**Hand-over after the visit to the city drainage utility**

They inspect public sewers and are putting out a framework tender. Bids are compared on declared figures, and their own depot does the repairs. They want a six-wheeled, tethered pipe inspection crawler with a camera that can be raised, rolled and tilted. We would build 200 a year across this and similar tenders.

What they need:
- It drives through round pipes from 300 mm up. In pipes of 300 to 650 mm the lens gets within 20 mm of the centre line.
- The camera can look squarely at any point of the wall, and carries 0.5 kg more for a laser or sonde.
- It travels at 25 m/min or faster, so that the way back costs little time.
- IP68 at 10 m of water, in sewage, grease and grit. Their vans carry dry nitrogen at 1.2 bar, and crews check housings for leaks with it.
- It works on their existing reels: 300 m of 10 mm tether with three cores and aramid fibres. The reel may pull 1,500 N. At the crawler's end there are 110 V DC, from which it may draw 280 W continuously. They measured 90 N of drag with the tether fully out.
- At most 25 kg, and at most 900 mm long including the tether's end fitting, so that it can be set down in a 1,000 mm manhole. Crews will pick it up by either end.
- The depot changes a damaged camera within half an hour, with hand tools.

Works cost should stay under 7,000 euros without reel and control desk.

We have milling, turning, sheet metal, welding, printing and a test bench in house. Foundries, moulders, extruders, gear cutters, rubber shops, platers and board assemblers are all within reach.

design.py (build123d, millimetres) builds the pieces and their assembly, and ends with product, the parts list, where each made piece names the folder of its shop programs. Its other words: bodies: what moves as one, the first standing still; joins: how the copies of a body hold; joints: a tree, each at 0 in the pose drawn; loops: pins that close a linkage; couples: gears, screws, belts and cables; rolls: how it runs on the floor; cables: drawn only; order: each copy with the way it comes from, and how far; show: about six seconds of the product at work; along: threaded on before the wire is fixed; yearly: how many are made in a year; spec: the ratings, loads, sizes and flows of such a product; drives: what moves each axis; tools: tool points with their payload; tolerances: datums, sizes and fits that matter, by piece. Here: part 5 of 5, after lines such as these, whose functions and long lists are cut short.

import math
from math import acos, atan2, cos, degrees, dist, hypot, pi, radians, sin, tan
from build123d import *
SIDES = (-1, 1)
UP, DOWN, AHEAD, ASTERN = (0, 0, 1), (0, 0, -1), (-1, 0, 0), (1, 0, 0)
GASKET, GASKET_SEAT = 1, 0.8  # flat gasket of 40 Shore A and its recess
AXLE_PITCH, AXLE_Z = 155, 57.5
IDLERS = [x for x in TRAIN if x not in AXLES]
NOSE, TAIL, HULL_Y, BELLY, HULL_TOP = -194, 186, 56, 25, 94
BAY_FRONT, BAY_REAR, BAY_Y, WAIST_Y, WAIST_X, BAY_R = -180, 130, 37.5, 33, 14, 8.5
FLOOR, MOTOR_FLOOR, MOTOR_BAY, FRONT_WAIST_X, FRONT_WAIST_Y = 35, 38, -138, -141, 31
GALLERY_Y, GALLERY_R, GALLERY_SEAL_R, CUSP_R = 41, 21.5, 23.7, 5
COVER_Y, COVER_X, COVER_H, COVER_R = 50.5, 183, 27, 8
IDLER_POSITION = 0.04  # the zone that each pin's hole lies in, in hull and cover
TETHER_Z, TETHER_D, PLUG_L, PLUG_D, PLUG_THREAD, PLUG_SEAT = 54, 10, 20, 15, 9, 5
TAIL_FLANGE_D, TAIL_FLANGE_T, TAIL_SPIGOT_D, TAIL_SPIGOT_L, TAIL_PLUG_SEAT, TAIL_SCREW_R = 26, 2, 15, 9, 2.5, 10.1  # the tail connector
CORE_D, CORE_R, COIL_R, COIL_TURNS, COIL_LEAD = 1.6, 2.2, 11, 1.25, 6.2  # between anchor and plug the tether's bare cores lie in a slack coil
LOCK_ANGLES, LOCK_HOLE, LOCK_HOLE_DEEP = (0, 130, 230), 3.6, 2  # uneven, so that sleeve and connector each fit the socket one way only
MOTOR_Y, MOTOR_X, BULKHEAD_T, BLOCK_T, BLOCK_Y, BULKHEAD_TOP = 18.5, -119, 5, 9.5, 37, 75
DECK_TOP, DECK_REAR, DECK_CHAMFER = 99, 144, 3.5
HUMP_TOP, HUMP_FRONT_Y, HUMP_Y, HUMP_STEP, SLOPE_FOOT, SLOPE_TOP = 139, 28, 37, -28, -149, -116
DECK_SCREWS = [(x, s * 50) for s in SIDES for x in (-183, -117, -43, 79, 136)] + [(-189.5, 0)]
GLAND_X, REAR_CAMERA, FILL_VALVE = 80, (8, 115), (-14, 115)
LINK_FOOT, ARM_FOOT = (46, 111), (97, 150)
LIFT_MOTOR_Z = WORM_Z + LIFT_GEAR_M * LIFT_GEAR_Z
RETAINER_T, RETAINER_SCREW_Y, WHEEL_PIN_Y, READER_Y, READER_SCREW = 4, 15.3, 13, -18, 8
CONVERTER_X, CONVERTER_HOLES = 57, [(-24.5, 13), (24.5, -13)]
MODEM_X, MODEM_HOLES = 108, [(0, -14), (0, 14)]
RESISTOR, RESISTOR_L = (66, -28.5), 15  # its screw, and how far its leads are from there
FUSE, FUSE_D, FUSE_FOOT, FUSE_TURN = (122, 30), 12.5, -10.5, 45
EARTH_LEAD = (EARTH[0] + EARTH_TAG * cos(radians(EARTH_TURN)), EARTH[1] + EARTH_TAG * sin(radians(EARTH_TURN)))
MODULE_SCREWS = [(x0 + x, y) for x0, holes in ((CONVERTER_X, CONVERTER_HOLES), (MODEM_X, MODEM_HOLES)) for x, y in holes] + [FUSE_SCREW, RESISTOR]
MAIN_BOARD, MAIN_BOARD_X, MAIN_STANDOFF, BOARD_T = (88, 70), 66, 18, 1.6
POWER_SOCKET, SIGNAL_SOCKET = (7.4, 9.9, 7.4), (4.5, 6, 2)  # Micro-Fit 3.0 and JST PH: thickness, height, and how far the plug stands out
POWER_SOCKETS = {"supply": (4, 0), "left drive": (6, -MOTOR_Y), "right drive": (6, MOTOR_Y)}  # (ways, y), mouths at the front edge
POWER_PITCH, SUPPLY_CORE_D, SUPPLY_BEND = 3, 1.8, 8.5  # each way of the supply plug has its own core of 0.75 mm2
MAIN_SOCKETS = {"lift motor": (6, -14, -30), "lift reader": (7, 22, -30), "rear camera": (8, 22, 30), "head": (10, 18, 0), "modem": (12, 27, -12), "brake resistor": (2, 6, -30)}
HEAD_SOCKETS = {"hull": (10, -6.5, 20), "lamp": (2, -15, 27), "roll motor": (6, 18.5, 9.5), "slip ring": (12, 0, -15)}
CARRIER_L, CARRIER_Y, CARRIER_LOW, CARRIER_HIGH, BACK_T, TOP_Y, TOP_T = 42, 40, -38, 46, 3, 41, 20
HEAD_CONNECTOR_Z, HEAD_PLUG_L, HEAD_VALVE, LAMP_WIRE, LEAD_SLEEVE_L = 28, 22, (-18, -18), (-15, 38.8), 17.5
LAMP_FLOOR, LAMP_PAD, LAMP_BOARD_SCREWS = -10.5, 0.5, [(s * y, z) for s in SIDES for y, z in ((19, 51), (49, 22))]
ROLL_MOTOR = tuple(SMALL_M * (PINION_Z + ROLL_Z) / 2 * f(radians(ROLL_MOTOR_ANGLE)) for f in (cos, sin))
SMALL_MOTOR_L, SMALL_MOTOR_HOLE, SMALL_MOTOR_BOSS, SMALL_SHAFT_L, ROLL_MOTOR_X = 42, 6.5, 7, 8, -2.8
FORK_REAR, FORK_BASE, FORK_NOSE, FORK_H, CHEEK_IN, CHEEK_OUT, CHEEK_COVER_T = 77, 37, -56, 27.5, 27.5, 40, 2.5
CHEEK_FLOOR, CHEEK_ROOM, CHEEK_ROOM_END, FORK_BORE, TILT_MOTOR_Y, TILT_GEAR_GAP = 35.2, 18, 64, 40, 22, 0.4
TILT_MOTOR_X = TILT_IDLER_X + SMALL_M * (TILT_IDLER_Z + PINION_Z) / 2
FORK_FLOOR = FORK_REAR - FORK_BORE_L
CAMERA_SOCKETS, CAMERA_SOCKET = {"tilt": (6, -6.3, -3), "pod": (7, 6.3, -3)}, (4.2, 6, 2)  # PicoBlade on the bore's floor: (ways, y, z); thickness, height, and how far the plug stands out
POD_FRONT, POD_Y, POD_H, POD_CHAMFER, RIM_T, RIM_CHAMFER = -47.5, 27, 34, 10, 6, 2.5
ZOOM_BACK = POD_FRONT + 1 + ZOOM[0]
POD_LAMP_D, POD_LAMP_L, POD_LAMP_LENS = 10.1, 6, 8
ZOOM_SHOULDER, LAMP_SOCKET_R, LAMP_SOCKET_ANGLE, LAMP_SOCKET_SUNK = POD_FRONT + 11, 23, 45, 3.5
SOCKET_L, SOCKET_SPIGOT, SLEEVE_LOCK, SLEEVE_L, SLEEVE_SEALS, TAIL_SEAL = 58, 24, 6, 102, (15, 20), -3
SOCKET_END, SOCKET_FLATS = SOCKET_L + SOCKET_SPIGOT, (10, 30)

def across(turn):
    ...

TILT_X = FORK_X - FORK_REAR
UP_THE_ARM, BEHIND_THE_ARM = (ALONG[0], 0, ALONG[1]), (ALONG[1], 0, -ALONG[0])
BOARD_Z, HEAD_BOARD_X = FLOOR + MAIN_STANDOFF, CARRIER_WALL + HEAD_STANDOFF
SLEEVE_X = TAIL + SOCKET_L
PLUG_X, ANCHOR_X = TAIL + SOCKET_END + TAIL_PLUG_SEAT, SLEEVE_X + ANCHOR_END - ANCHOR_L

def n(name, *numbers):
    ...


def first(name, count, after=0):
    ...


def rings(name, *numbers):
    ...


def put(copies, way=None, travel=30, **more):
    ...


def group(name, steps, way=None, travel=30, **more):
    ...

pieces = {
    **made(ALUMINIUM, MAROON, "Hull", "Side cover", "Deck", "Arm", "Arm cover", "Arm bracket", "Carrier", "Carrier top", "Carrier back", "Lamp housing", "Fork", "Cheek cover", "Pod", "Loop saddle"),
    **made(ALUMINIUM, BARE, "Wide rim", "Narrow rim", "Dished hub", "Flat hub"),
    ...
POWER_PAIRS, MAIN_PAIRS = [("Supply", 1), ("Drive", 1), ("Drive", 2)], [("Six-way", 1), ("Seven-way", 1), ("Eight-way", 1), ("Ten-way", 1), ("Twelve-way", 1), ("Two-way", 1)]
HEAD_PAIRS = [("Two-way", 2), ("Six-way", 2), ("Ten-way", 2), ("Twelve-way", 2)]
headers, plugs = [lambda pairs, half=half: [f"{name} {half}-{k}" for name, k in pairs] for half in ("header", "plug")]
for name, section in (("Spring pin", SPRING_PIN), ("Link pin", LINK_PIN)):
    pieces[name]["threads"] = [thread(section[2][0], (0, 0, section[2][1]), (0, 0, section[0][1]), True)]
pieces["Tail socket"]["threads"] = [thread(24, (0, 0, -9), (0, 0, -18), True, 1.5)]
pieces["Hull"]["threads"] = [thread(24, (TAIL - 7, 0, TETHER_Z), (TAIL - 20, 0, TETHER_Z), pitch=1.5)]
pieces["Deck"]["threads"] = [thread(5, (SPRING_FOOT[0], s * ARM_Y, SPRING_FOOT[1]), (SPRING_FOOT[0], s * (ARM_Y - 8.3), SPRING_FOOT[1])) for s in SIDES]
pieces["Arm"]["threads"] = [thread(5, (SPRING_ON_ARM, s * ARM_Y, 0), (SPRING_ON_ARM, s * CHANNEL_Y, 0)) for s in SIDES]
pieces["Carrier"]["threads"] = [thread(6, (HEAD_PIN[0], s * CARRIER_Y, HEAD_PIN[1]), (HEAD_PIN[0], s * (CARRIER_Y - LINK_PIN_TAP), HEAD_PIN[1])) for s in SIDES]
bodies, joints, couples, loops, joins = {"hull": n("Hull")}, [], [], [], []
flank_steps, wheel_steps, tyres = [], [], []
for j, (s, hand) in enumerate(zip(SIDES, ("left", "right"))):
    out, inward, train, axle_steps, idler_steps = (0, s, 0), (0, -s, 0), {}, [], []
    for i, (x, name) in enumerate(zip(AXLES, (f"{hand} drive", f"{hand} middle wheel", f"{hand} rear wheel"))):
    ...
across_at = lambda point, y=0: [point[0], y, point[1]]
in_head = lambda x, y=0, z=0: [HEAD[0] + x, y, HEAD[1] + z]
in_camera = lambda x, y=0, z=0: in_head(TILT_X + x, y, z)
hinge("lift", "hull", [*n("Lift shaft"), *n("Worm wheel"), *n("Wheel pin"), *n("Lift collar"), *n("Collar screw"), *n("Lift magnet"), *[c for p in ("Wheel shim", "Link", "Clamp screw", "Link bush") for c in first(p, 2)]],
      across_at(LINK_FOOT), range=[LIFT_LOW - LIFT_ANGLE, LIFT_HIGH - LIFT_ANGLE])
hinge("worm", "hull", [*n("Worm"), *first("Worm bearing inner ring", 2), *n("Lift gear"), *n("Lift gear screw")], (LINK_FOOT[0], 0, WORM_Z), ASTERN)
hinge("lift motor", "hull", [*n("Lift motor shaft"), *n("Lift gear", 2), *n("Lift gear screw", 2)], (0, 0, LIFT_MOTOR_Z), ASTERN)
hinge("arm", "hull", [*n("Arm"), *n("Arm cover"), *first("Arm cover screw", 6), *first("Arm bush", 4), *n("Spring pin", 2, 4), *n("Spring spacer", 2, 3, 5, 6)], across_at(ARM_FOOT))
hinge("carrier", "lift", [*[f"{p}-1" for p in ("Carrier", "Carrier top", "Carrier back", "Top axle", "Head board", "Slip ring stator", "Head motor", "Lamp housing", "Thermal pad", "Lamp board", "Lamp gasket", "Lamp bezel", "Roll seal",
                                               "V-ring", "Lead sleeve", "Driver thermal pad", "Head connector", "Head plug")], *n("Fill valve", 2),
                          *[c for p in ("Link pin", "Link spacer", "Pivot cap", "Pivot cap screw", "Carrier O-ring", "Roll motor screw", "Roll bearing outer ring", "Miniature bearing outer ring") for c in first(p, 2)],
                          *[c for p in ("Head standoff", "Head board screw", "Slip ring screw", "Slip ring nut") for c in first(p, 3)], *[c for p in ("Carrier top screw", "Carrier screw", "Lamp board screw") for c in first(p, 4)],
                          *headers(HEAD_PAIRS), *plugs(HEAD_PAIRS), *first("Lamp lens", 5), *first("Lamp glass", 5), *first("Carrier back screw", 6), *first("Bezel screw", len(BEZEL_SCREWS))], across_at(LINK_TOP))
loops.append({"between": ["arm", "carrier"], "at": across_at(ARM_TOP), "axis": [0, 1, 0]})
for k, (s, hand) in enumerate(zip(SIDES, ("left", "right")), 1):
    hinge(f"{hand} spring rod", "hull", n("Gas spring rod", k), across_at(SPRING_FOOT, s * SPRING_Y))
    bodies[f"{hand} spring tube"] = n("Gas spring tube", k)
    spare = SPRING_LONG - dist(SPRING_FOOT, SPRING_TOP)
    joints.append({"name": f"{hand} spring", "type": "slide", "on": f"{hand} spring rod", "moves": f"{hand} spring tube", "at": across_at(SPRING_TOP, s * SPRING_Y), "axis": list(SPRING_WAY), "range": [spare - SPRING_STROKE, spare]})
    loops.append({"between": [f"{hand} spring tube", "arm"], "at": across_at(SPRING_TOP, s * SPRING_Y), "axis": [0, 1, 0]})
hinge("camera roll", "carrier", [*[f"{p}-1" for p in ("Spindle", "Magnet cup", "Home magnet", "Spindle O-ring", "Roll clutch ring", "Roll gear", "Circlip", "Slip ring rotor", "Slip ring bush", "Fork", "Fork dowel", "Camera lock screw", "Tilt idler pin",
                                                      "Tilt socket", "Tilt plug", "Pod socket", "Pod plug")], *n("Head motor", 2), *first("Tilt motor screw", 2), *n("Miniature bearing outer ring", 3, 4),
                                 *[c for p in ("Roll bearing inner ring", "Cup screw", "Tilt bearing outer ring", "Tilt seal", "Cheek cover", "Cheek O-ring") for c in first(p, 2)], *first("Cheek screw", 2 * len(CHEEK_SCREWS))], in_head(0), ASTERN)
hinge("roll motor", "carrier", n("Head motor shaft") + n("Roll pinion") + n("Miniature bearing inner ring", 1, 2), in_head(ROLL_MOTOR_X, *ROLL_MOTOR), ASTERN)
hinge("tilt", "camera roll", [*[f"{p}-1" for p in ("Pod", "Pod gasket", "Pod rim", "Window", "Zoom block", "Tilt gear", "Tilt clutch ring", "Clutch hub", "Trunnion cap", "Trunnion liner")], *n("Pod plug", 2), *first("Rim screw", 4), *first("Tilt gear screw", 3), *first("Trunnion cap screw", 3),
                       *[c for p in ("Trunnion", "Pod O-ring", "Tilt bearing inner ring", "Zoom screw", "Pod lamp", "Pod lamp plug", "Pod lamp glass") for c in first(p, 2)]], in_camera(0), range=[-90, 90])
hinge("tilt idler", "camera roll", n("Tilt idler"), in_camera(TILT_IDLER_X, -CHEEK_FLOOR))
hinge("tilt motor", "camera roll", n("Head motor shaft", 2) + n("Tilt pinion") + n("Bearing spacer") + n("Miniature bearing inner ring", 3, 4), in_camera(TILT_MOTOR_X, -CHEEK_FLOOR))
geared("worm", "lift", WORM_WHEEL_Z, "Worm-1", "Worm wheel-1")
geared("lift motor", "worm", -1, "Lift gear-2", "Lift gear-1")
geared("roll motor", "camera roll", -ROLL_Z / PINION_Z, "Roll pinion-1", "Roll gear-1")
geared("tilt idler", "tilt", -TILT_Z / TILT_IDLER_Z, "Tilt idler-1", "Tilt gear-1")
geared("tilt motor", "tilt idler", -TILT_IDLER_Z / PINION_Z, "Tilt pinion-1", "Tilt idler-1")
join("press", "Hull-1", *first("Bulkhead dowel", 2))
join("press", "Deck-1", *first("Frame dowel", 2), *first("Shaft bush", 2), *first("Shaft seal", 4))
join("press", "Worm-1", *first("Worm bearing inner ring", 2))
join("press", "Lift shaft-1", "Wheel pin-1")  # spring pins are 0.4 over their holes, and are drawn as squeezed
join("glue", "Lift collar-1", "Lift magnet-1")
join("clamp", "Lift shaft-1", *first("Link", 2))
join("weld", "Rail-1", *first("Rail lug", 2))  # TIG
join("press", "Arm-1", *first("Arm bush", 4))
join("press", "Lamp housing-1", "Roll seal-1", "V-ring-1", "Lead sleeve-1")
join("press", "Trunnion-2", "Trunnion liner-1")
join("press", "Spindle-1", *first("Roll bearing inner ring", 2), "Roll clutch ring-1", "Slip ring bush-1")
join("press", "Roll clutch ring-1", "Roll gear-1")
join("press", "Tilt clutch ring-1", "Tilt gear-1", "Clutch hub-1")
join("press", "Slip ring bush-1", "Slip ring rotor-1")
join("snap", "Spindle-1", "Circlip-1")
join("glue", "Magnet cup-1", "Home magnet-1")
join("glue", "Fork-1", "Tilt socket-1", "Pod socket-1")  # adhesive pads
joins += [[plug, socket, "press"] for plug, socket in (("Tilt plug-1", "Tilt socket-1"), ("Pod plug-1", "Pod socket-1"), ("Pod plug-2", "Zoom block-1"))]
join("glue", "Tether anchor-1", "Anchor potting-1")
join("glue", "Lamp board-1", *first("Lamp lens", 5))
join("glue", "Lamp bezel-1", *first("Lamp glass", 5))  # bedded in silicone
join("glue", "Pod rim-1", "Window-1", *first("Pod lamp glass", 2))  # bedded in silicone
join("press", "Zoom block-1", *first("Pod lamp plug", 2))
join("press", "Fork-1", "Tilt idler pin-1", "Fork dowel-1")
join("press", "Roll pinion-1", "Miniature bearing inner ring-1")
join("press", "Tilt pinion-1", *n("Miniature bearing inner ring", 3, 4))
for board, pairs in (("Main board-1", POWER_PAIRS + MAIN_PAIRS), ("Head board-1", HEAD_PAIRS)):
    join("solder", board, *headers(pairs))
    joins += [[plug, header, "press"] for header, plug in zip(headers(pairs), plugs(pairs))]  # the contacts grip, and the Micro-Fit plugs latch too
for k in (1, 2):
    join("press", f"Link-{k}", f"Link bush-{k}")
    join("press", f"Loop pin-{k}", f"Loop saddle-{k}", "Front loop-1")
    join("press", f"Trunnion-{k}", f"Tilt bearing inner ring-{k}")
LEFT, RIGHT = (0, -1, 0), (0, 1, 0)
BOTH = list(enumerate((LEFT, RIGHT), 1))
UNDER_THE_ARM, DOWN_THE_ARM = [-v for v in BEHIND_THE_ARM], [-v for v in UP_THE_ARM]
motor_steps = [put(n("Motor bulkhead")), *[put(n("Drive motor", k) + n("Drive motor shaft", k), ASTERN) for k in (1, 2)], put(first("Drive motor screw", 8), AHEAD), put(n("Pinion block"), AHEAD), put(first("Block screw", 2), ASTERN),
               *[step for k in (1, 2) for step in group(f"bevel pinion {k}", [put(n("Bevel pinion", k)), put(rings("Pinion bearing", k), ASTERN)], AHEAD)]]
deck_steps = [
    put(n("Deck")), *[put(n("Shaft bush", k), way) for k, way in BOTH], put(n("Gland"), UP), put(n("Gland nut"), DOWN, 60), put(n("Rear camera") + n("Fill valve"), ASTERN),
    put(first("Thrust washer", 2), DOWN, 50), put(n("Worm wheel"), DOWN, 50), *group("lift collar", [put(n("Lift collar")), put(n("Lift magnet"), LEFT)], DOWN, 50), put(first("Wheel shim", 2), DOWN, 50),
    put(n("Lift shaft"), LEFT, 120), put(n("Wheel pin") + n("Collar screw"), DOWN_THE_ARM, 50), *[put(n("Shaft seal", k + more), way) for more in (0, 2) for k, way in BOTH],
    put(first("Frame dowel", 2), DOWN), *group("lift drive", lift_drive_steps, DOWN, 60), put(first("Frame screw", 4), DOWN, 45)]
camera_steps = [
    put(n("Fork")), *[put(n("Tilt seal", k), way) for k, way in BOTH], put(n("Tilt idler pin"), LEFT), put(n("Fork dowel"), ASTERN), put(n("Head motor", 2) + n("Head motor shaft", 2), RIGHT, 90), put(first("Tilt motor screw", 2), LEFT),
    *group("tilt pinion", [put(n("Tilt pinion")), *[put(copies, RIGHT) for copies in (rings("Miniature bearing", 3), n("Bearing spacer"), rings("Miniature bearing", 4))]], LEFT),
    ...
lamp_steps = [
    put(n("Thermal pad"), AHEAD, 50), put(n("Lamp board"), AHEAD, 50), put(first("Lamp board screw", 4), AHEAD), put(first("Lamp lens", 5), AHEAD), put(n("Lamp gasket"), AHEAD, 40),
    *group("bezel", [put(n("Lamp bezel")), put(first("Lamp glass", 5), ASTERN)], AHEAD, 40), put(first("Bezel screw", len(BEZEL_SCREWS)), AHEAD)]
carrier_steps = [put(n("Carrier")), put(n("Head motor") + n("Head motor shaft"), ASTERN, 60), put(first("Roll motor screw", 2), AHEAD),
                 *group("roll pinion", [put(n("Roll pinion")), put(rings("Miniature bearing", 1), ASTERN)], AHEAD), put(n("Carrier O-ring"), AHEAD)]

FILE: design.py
head_steps = [
    put(n("Lamp housing")), put(n("Roll seal") + n("V-ring"), AHEAD), *group("spindle", [put(n("Spindle")), put(n("Spindle O-ring"), AHEAD)], AHEAD, 40),
    put(rings("Miniature bearing", 2), ASTERN), put(rings("Roll bearing", 1), ASTERN), put(n("Roll clutch ring"), ASTERN), put(n("Roll gear"), ASTERN), put(rings("Roll bearing", 2), ASTERN), put(n("Circlip"), ASTERN),
    *group("carrier", carrier_steps, ASTERN), put(first("Carrier screw", 4), ASTERN, 60), put(n("Lead sleeve"), ASTERN, 60),
    *group("magnet cup", [put(n("Magnet cup")), put(n("Home magnet"), ASTERN)], ASTERN, 50), put(first("Cup screw", 2), ASTERN, 50), put(first("Head standoff", 3), ASTERN, 50), put(n("Driver thermal pad"), ASTERN, 50),
    *group("head board", [put(n("Head board")), put(headers(HEAD_PAIRS), ASTERN), put(n("Slip ring stator") + n("Slip ring rotor"), AHEAD), put(first("Slip ring screw", 3), ASTERN), put(first("Slip ring nut", 3), AHEAD),
                          put(n("Slip ring bush"), AHEAD)], ASTERN, 50),
    put(first("Head board screw", 3), ASTERN, 40), put(plugs(HEAD_PAIRS), ASTERN), *lamp_steps, put(n("Carrier O-ring", 2), ASTERN),
    *group("back", [put(n("Carrier back")), put(n("Head connector") + n("Fill valve", 2), ASTERN)], ASTERN), put(first("Carrier back screw", 6), ASTERN), put(n("Carrier top"), UP), put(first("Carrier top screw", 4), DOWN, 100), put(n("Head plug"), ASTERN)]
arm_steps = [put(n("Arm")), *[put(first("Arm bush", 2, 2 * k - 2), way) for k, way in BOTH], put(n("Foot pin"), LEFT, 90)]
# the cores' coil lets the plug come out of the sleeve's mouth, where its ring is tightened; then the sleeve goes over it
anchor_steps = [put(n("Tether anchor")), put(n("Anchor potting"), in_place="poured"), put(n("Anchor O-ring"), AHEAD)]
order = [
    put(n("Hull")), put(first("Bulkhead dowel", 2), UP, 70), *group("motors", motor_steps, UP, 70), put(first("Bulkhead screw", 2), UP, 70), *flank_steps,
    put(n("Converter") + n("Modem") + n("Fuse holder") + n("Brake resistor") + n("Earth tag"), UP, 70), put(first("Module screw", len(MODULE_SCREWS)) + n("Earth screw"), UP, 70), put(first("Main standoff", 4), UP, 70),
    *group("main board", [put(n("Main board")), put(headers(POWER_PAIRS + MAIN_PAIRS), UP)], UP, 50), put(first("Main board screw", 4), UP, 50), put(plugs(POWER_PAIRS), path=[[-6, 0, 0], [0, 0, 50]]), put(plugs(MAIN_PAIRS), UP, 50),
    *group("tail", [put(n("Tail socket")), put(n("Tail O-ring"), AHEAD), put(first("Sleeve O-ring", 2), ASTERN), put(n("Tail connector"), ASTERN), put(first("Tail connector screw", 3), ASTERN)], ASTERN),
    put(n("Deck O-ring"), UP), *group("deck", deck_steps, UP, 50), put(first("Deck screw", len(DECK_SCREWS)), UP),
    *group("front loop", [put(n("Front loop")), put(first("Loop saddle", 2), ASTERN, 90), *[put(n("Loop pin", k), way) for k, way in BOTH]], DOWN), put(first("Loop screw", 4), DOWN),
    *group("rail", [put(n("Rail")), put(first("Rail lug", 2), AHEAD)], UP, 60), *[put(first("Rail screw", 3, 3 * k - 3), way) for k, way in BOTH],
    put(n("Arm bracket", 2), RIGHT), put(first("Bracket screw", 3, 3), RIGHT), *group("arm", arm_steps, LEFT, 100), put(n("Arm bracket"), LEFT), put(first("Bracket screw", 3), LEFT),
    put(n("Arm cover"), UNDER_THE_ARM), put(first("Arm cover screw", 6), UNDER_THE_ARM),  # over the cable
    *group("head", head_steps, AHEAD, 60), put(n("Top axle"), LEFT, 90),
    *[step for k, way in BOTH for step in (
        put(n("Pivot cap", k), way), put(n("Pivot cap screw", k), way), put(n("Spring spacer", 3 * k - 2, 3 * k - 1), way), put(n("Spring spacer", 3 * k), way), put(n("Gas spring rod", k) + n("Gas spring tube", k), way),
        put(first("Spring pin", 2, 2 * k - 2), way), put(n("Link spacer", k), way), *group(f"link {k}", [put(n("Link", k)), put(n("Link bush", k), [-v for v in way])], way), put(n("Link pin", k), way),
        put(n("Clamp screw", k), BEHIND_THE_ARM))],
    *group("camera", camera_steps, AHEAD), put(n("Camera lock screw"), DOWN),
    *wheel_steps, put(n("Tether plug"), ASTERN), *group("sleeve", [put(n("Tether sleeve")), *group("anchor", anchor_steps, AHEAD, 90), put(n("Anchor key screw"), DOWN)], ASTERN, 80),
    *[put(n("Sleeve lock screw", k), across(a)) for k, a in enumerate(LOCK_ANGLES, 1)]]

# Supply rails
#   110 V DC, 2.5 A: surface station -> tether -> tail connector -> 4 A fuse -> modem's coupler -> converter. The station's stop button opens this rail, which cuts every drive.
#     That is at the tail under full load: the station gives 136 V, and 300 m of tether take the rest.
#   Earth: the tether's third core -> tail connector -> its own screw in the hull's floor.
#   24 V, 12.5 A, held to that by the converter's own limit: supply header -> 15 A fuse on the main board -> the three bridges, which limit their own current. Each thin lead has its own fuse:
#     modem 0.5 A, rear camera 0.5 A, brake resistor 2 A, and 3 A up the arm to the head board (2.2 A). The controller keeps the sum under 10 A, for the 280 W that the tether may give.
#     When the motors brake, a comparator and a MOSFET switch the 15 ohm resistor on the hull's floor across this rail from 26.6 V, which takes 47 W.
#   12 V, 1.7 A: step-down on the head board -> roll and tilt bridges, zoom block, pod lamps. 3.3 V, 0.2 A: a step-down from 24 V on each board -> controller, encoders, sensors.
# Loads and inputs
#   Drive motors, 4.3 A, 6.6 A at peak torque: a DRV8245 each (0.07 ohm hot: 1.3 W, 3 W at peak), limited to 6.7 A; encoders on the controller's timers; one six-core lead each.
#   Lift motor: a DRV8871 that limits it to 1.2 A, or 2.5 N m, which gives 22 N m at the links with the worm at 34%; encoder in its six-core lead. Lift reader: SPI, six-core lead.
#   Roll and tilt motors, 0.3 A: the two bridges of a DRV8848 on the head board, each limited to 0.42 A, or 0.33 N m at the gearhead; the tilt motor's six cores pass the slip ring. The roll's Hall switch is on that board.
#   Ring lamp, five LEDs at 1.75 A, 25 W: a step-down on the head board that regulates their current, twin lead. A smoothed voltage into its feedback dims them to 3% without flicker; it is off in reset.
#   Pod lamps, 0.5 A: a MOSFET on the head board, through the slip ring and two sockets in the zoom block's front.
#   Zoom block and rear camera: Ethernet pairs to the modem. Tilt sensor on the main board, and a pressure sensor on each board: I2C. Head board: RS-485, with an SM712 TVS array at each end; a lost link halts all motors.
# Gas, 1.2 bar over the air, so more than 10 m of water, in two rooms that the potted cable ends keep apart:
#   the deck's fill valve -> hull and galleries; the carrier's fill valve -> carrier and lamp -> spindle -> fork -> trunnions -> pod.
def cable(d, finish, *points):
    return {"d": d, "finish": finish, "through": [[body, list(point), list(way)] for body, point, way in points]}


def on_hull(*points):
    return [("hull", point, way) for point, way in points]


def on_carrier(*points):
    return [("carrier", in_head(*point), way) for point, way in points]


def on_fork(*points):
    return [("camera roll", in_camera(*point), way) for point, way in points]


def from_tail(y):
    return on_hull(((TAIL + SOCKET_END - TAIL_SPIGOT_L, y, TETHER_Z), AHEAD), ((BAY_REAR + 2, y, TETHER_Z), AHEAD))


def up_the_arm(run, y=0):
    return "arm", tuple(Vector(across_at(ARM_FOOT, y)) + Vector(UP_THE_ARM) * run + Vector(BEHIND_THE_ARM) * 2.5), UP_THE_ARM


def round_the_axis(x, radius, angle):
    """A point of a lead that is coiled about the x axis."""
    return (x, radius * cos(radians(angle)), radius * sin(radians(angle))), across(angle + 90)


def tether_core(start):
    """One core, from the plug's back round the coil into the anchor."""
    back, quarters = PLUG_X + PLUG_L, round(4 * COIL_TURNS)
    step = (ANCHOR_X - back - 2 * COIL_LEAD) / quarters
    coil = [round_the_axis(back + COIL_LEAD + step * k, COIL_R, start + 90 * k) for k in range(quarters + 1)]
    ends = [(round_the_axis(x, CORE_R, start + angle)[0], ASTERN) for x, angle in ((back, -120), (ANCHOR_X, 90 * quarters + 120))]
    return on_hull(*[(Vector(point) + (0, 0, TETHER_Z), way) for point, way in (ends[0], *coil, ends[1])])


def supply_core(y, rise):
    """One core, from the converter round a half turn into the supply plug."""
    x, _, z = power_plug["supply"]
    centre, radius = z - SUPPLY_BEND, SUPPLY_BEND + rise
    return on_hull(((CONVERTER_X - 29, y, centre - radius), AHEAD), ((x, y, centre - radius), AHEAD), ((x - radius, y, centre), UP), ((x, y, centre + radius), ASTERN))


PLUG_TOP = BOARD_T + sum(SIGNAL_SOCKET[1:])
main_plug = {name: (MAIN_BOARD_X + x, y, BOARD_Z + PLUG_TOP) for name, (_, x, y) in MAIN_SOCKETS.items()}
head_plug = {name: (HEAD_BOARD_X + PLUG_TOP, y, z) for name, (_, y, z) in HEAD_SOCKETS.items()}
power_plug = {name: (MAIN_BOARD_X - MAIN_BOARD[0] / 2 - POWER_SOCKET[2], y, BOARD_Z + BOARD_T + POWER_SOCKET[0] / 2) for name, (_, y) in POWER_SOCKETS.items()}
TETHER_END, MODULE_LEAD_Z, CHEEK_LEAD_Y, ROTOR_END = SLEEVE_X + SLEEVE_L, FLOOR + 5, CHEEK_OUT - 1.4, HEAD_BOARD_X - 14 - TILT_X
FUSE_SIDE, HEAD_BACK = FUSE[1] - FUSE_D / 2, CARRIER_L + BACK_T
camera_plug = {name: (FORK_FLOOR + sum(CAMERA_SOCKET[1:]), y, z) for name, (_, y, z) in CAMERA_SOCKETS.items()}
camera_lead = {name: Vector(FORK_FLOOR + 3, y, z + CAMERA_SOCKET[0] / 2) for name, (_, y, z) in CAMERA_SOCKETS.items()}
POD_LAMP_BACK, LAMP_PLUG_X = POD_FRONT + GASKET_SEAT + POD_LAMP_L, ZOOM_SHOULDER + LAMP_SOCKET_SUNK - sum(CAMERA_SOCKET[1:])
LAMP_PLUG = [LAMP_SOCKET_R * f(radians(LAMP_SOCKET_ANGLE)) for f in (cos, sin)]
BLACK, GREY, RED, GREEN = "black rubber", "grey plastic", "red plastic", "#8fb522 plastic"
cables = [
    cable(TETHER_D, "#b9bcbf plastic", *on_hull(((ANCHOR_X, 0, TETHER_Z), ASTERN), ((TETHER_END, 0, TETHER_Z), ASTERN), ((TETHER_END + 220, 0, 5), ASTERN))),  # tether
    *[cable(CORE_D, finish, *tether_core(120 * k)) for k, finish in enumerate((RED, BLACK, GREEN))],
    cable(CORE_D, RED, *from_tail(2), *on_hull(((FUSE[0], 14, TETHER_Z), RIGHT), ((FUSE[0], FUSE_SIDE, TETHER_Z), RIGHT))),
    cable(1.6, RED, *on_hull(((FUSE[0], FUSE_SIDE, FLOOR + 29), LEFT), ((MODEM_X + 6, 11, TETHER_Z - 1), DOWN), ((MODEM_X + 6, 11, FLOOR + 10), DOWN))),
    cable(CORE_D, BLACK, *from_tail(0), *on_hull(((MODEM_X + 12, 0, FLOOR + 10), DOWN))),
    cable(CORE_D, GREEN, *from_tail(-2), *on_hull(*[((EARTH_LEAD[0], y, TETHER_Z), LEFT) for y in (-9, -19)], ((*EARTH_LEAD, FLOOR + 10), DOWN))),  # earth
    cable(3, BLACK, *on_hull(((MODEM_X - 16, 8, MODULE_LEAD_Z), AHEAD), ((CONVERTER_X + 29, 8, MODULE_LEAD_Z), AHEAD))),
    *[cable(SUPPLY_CORE_D, finish, *supply_core(s * POWER_PITCH / 2, row * POWER_PITCH / 2)) for row, finish in zip(SIDES, (BLACK, RED)) for s in SIDES],
    cable(2.5, GREY, *on_hull((main_plug["modem"], UP), ((108, -12, 74), ASTERN), ((120, -12, 62), DOWN), ((MODEM_X + 12, -12, FLOOR + 10), DOWN))),
    *[cable(4, BLACK, *on_hull(((MOTOR_X + 114, s * MOTOR_Y, AXLE_Z), ASTERN), (power_plug[f"{hand} drive"], ASTERN))) for s, hand in zip(SIDES, ("left", "right"))],
    cable(1.8, RED, *on_hull(((RESISTOR[0] + RESISTOR_L, RESISTOR[1], FLOOR + 2), ASTERN), ((91, -36.2, 49), UP), ((91, -36.2, 60), UP), ((81, -34, 72), AHEAD), (main_plug["brake resistor"], DOWN))),
    # the deck's four leads have 65 of slack or more, so that it can be lifted to reach their plugs
    cable(3.2, BLACK, *on_hull(((-115, 0, LIFT_MOTOR_Z - 9), AHEAD), ((-126, 0, 93), DOWN), ((-115, 0, 82), ASTERN), ((-30, -30, 78), ASTERN), ((36, -30, 78), ASTERN), (main_plug["lift motor"], DOWN))),
    cable(2, GREY, *on_hull(((LINK_FOOT[0] + 11, READER_Y, HULL_TOP + 1.2), ASTERN), ((78, READER_Y, HULL_TOP + 1.2), ASTERN), ((114, -26, 88), ASTERN), ((122, -28, 80), DOWN),
                            ((114, -30, 72), AHEAD), ((97, -30, 72), AHEAD), (main_plug["lift reader"], DOWN))),
    cable(3, GREY, *on_hull(((DECK_REAR - 15, *REAR_CAMERA), AHEAD), ((108, 8, 120), AHEAD), ((96, -4, 120), LEFT), ((108, -16, 118), ASTERN), ((120, -4, 112), RIGHT), ((110, 9, 104), (-1, 0.5, -0.5)),
                            ((98, 15, 88), DOWN), (main_plug["rear camera"], DOWN))),
    # the head's cable slides in the arm's channel: folding the lift draws 10 out of the 26 that its wave holds
    cable(4.5, BLACK, *on_hull((main_plug["head"], UP), ((99, 0, 77), ASTERN), ((114, 15, 79), RIGHT), ((99, 30, 82), AHEAD), ((83, 15, 87), (-0.1, -1, 0.35)), ((GLAND_X, 0, 111), UP), ((GLAND_X, 0, HUMP_TOP), UP)),
          up_the_arm(31), *[up_the_arm(67 + 44 * k, 12 * (-1) ** k) for k in range(4)], up_the_arm(235), *on_carrier(((HEAD_BACK + PLUG_SEAT + HEAD_PLUG_L, 0, HEAD_CONNECTOR_Z), AHEAD))),
    # the head connector's leads, long enough to be plugged with the back held off
    *[cable(1.6, finish, *on_carrier(((HEAD_BACK - 9, 0, HEAD_CONNECTOR_Z + s), AHEAD), ((29.5, -7, HEAD_CONNECTOR_Z + s - 1), LEFT), ((34, -22 - s, 12), DOWN), ((35, -16, 0 - s), RIGHT), ((34, -9 + s, 9), UP),
                                     (Vector(head_plug["hull"]) + (0, s, 0), AHEAD))) for s, finish in zip(SIDES, (GREY, RED))],
    cable(1.8, RED, *on_carrier((head_plug["lamp"], ASTERN), ((26.5, LAMP_WIRE[0], 33), UP), ((20.5, *LAMP_WIRE), AHEAD), ((LAMP_FLOOR - LAMP_PAD, *LAMP_WIRE), AHEAD))),
    *[cable(1.6, finish, *on_carrier((Vector(head_plug["roll motor"]) + (0, 3 * s, 0), ASTERN), ((35, ROLL_MOTOR[0] + 2 * s, ROLL_MOTOR[1] - 6), UP))) for s, finish in zip(SIDES, (GREY, RED))],  # encoder and motor
    cable(2.2, GREY, *on_carrier(((HEAD_BOARD_X + 19, 0, 0), ASTERN), ((37.5, 0, -7.5), DOWN), ((30, 0, -15), AHEAD), (head_plug["slip ring"], AHEAD))),
    # the slip ring's two leads are coiled in the spindle, so that their plugs can be reached with the camera drawn off
    *[cable(1.3, finish, *on_fork(((ROTOR_END, 0, s), AHEAD), ((83, 0, s), AHEAD), (round_the_axis(76.5, 6, start - 45)[0], across(start - 15)),
                                  *[round_the_axis(76.2 - 0.8 * k, 10.5, start + 90 * k) for k in range(3)], (camera_plug[name], AHEAD)))
      for name, s, start, finish in (("tilt", -1, -60, GREY), ("pod", 1, 80, RED))],
    # the tilt motor's own leads, of encoder and motor, turn in the far cheek and end in its socket
    *[cable(1.2, finish, *on_fork(*[(Vector(point) + (s * 0.7, 0, 0), way) for point, way in (
        (camera_lead["tilt"], UP), ((62, -5, 5.5), (-1, 0.3, 1.2)), ((57, -1, 10), (-1, 1.5, 0.6)), ((56, 7, 11), RIGHT), ((56, 31, 11), RIGHT), ((53.5, CHEEK_LEAD_Y - 1.2, 5.5), (-0.5, 0, -1)),
        ((TILT_MOTOR_X, 31, 0), LEFT), ((TILT_MOTOR_X, SMALL_MOTOR_L + 1.3 - TILT_MOTOR_Y, 0), LEFT))])) for s, finish in zip(SIDES, (GREY, RED))],
    # the pod's data and supply leads twist in the hollow trunnion, and lie in a loop behind the zoom block that lets it come right out
    *[cable(1.2, finish, *on_fork((camera_lead["pod"] + (s * 0.7, 0, 0), UP), ((62.5 + s * 0.7, 2, 7), (-0.6, -0.7, 1)), ((57.5, 0.5, 13 + s * 0.7), (-1, 0.5, 0.6)), ((54.5, 8, 14.5 + s * 0.7), RIGHT),
                                  ((54.5, 33, 14.5 + s * 0.7), RIGHT), ((49, CHEEK_LEAD_Y, 14 + s * 0.7), AHEAD), ((18, CHEEK_LEAD_Y, s * 0.7), AHEAD),
                                  ((3, CHEEK_LEAD_Y, s * 0.7), AHEAD), ((-1.5, CHEEK_LEAD_Y - 4.5, s * 0.7), LEFT)),
            *[("tilt", in_camera(*point), way) for point, way in (((-1.5, 27.3, s * 0.7), LEFT), ((3, 22.8, s * 0.7), ASTERN), ((11.5, 22.8, s * 0.7), ASTERN), ((18.5 - s * 0.7, 20, 8), (0, -0.3, 1)),
                                                                  *[round_the_axis(18.5 - s * 0.7, 18, a) for a in (90, 180, 270)], ((17.5 - s * 0.7, 15, -7), UP), ((ZOOM_BACK + 2.1, 8, s * 0.7), LEFT))])
      for s, finish in zip(SIDES, (GREY, RED))],
    # pod lamps
    *[cable(0.8, finish, *[("tilt", in_camera(x, s * y, s * z), (u, s * v, s * w)) for (x, y, z), (u, v, w) in (
        ((POD_LAMP_BACK, -k, 21.3), ASTERN), ((POD_LAMP_BACK + 3 + k, 3, 20.5), RIGHT), ((POD_LAMP_BACK, 6.5 + k, 20), (-1, 0.3, 0)), ((LAMP_PLUG_X - 4 + k, 11.5, 18.5), (0, 1, -0.4)),
        ((LAMP_PLUG_X, LAMP_PLUG[0] - k, LAMP_PLUG[1] + k), ASTERN))]) for s in SIDES for k, finish in ((-0.45, RED), (0.45, BLACK))]]

# Six idler pins enter each side cover at once, so their holes and the bearing seats are finished in one set-up a flank, to close positions
tolerances = {
    "Hull": {"general": "ISO 2768-mK", "datums": [[COVER_X - 1, -COVER_Y, AXLE_Z], [IDLERS[0], -GALLERY_Y + 2, AXLE_Z], [IDLERS[-1], -GALLERY_Y + 2, AXLE_Z]],
             "features": [{"at": [x, s * (GALLERY_Y - 2), AXLE_Z], "position": IDLER_POSITION} for s in SIDES for x in IDLERS]},
    "Side cover": {"general": "ISO 2768-mK", "datums": [[COVER_X - 1, 0, 0], [IDLERS[0], 0, 2], [IDLERS[-1], 0, 2]],
                   "features": [{"at": [x, 0, 2], "size": "H7", "position": IDLER_POSITION} for x in IDLERS]}}

product = {
    "name": "Six-wheel pipe inspection crawler",
    "yearly": 200,
    "pieces": pieces,
    "bodies": bodies,
    "joins": joins,
    "joints": joints,
    "loops": loops,
    "couples": couples,
    "rolls": {"along": list(AHEAD), "wheels": tyres},
    "drives": [
        *[{"joint": f"{hand} drive", "by": [f"Drive motor-{k}", f"Drive motor shaft-{k}"], "rated": 7, "peak": 11, "speed": 540} for k, hand in ((1, "left"), (2, "right"))],
        {"joint": "lift", "by": ["Lift gearbox-1", "Lift motor shaft-1"], "rated": 18, "peak": 22, "speed": 11, "brake": True},
        {"joint": "camera roll", "by": ["Head motor-1", "Head motor shaft-1"], "rated": 1.4, "peak": 2, "speed": 21},
        {"joint": "tilt", "by": ["Head motor-2", "Head motor shaft-2"], "rated": 0.95, "peak": 1.4, "speed": 30}],
    "tools": [{"on": "Pod-1", "at": in_camera(POD_FRONT - RIM_T), "payload_kg": 0.5}],  # allowed for a laser or sonde
    "tolerances": tolerances,
    "cables": cables,
    "order": order,
    "show": [{"move": {"lift": -65, "roll": 150}, "seconds": 1.3}, {"light": True, "move": {"roll": 450}, "seconds": 1.2}, {"move": {"lift": 0}, "seconds": 1.2},
             {"move": {"tilt": 90}, "seconds": 0.7}, {"move": {"camera roll": 360}, "seconds": 1.8}, {"move": {"tilt": 0}, "seconds": 0.7}],
    "spec": {"grams": 20400, "volts": 110, "watts": 280, "ip": 68,
             "loads": [{"on": "Tether anchor-1", "newtons": 1500, "way": list(ASTERN)}, {"in": "Hull-1", "bar": 1.2}]},  # the reel's pull, and the fill gas
}
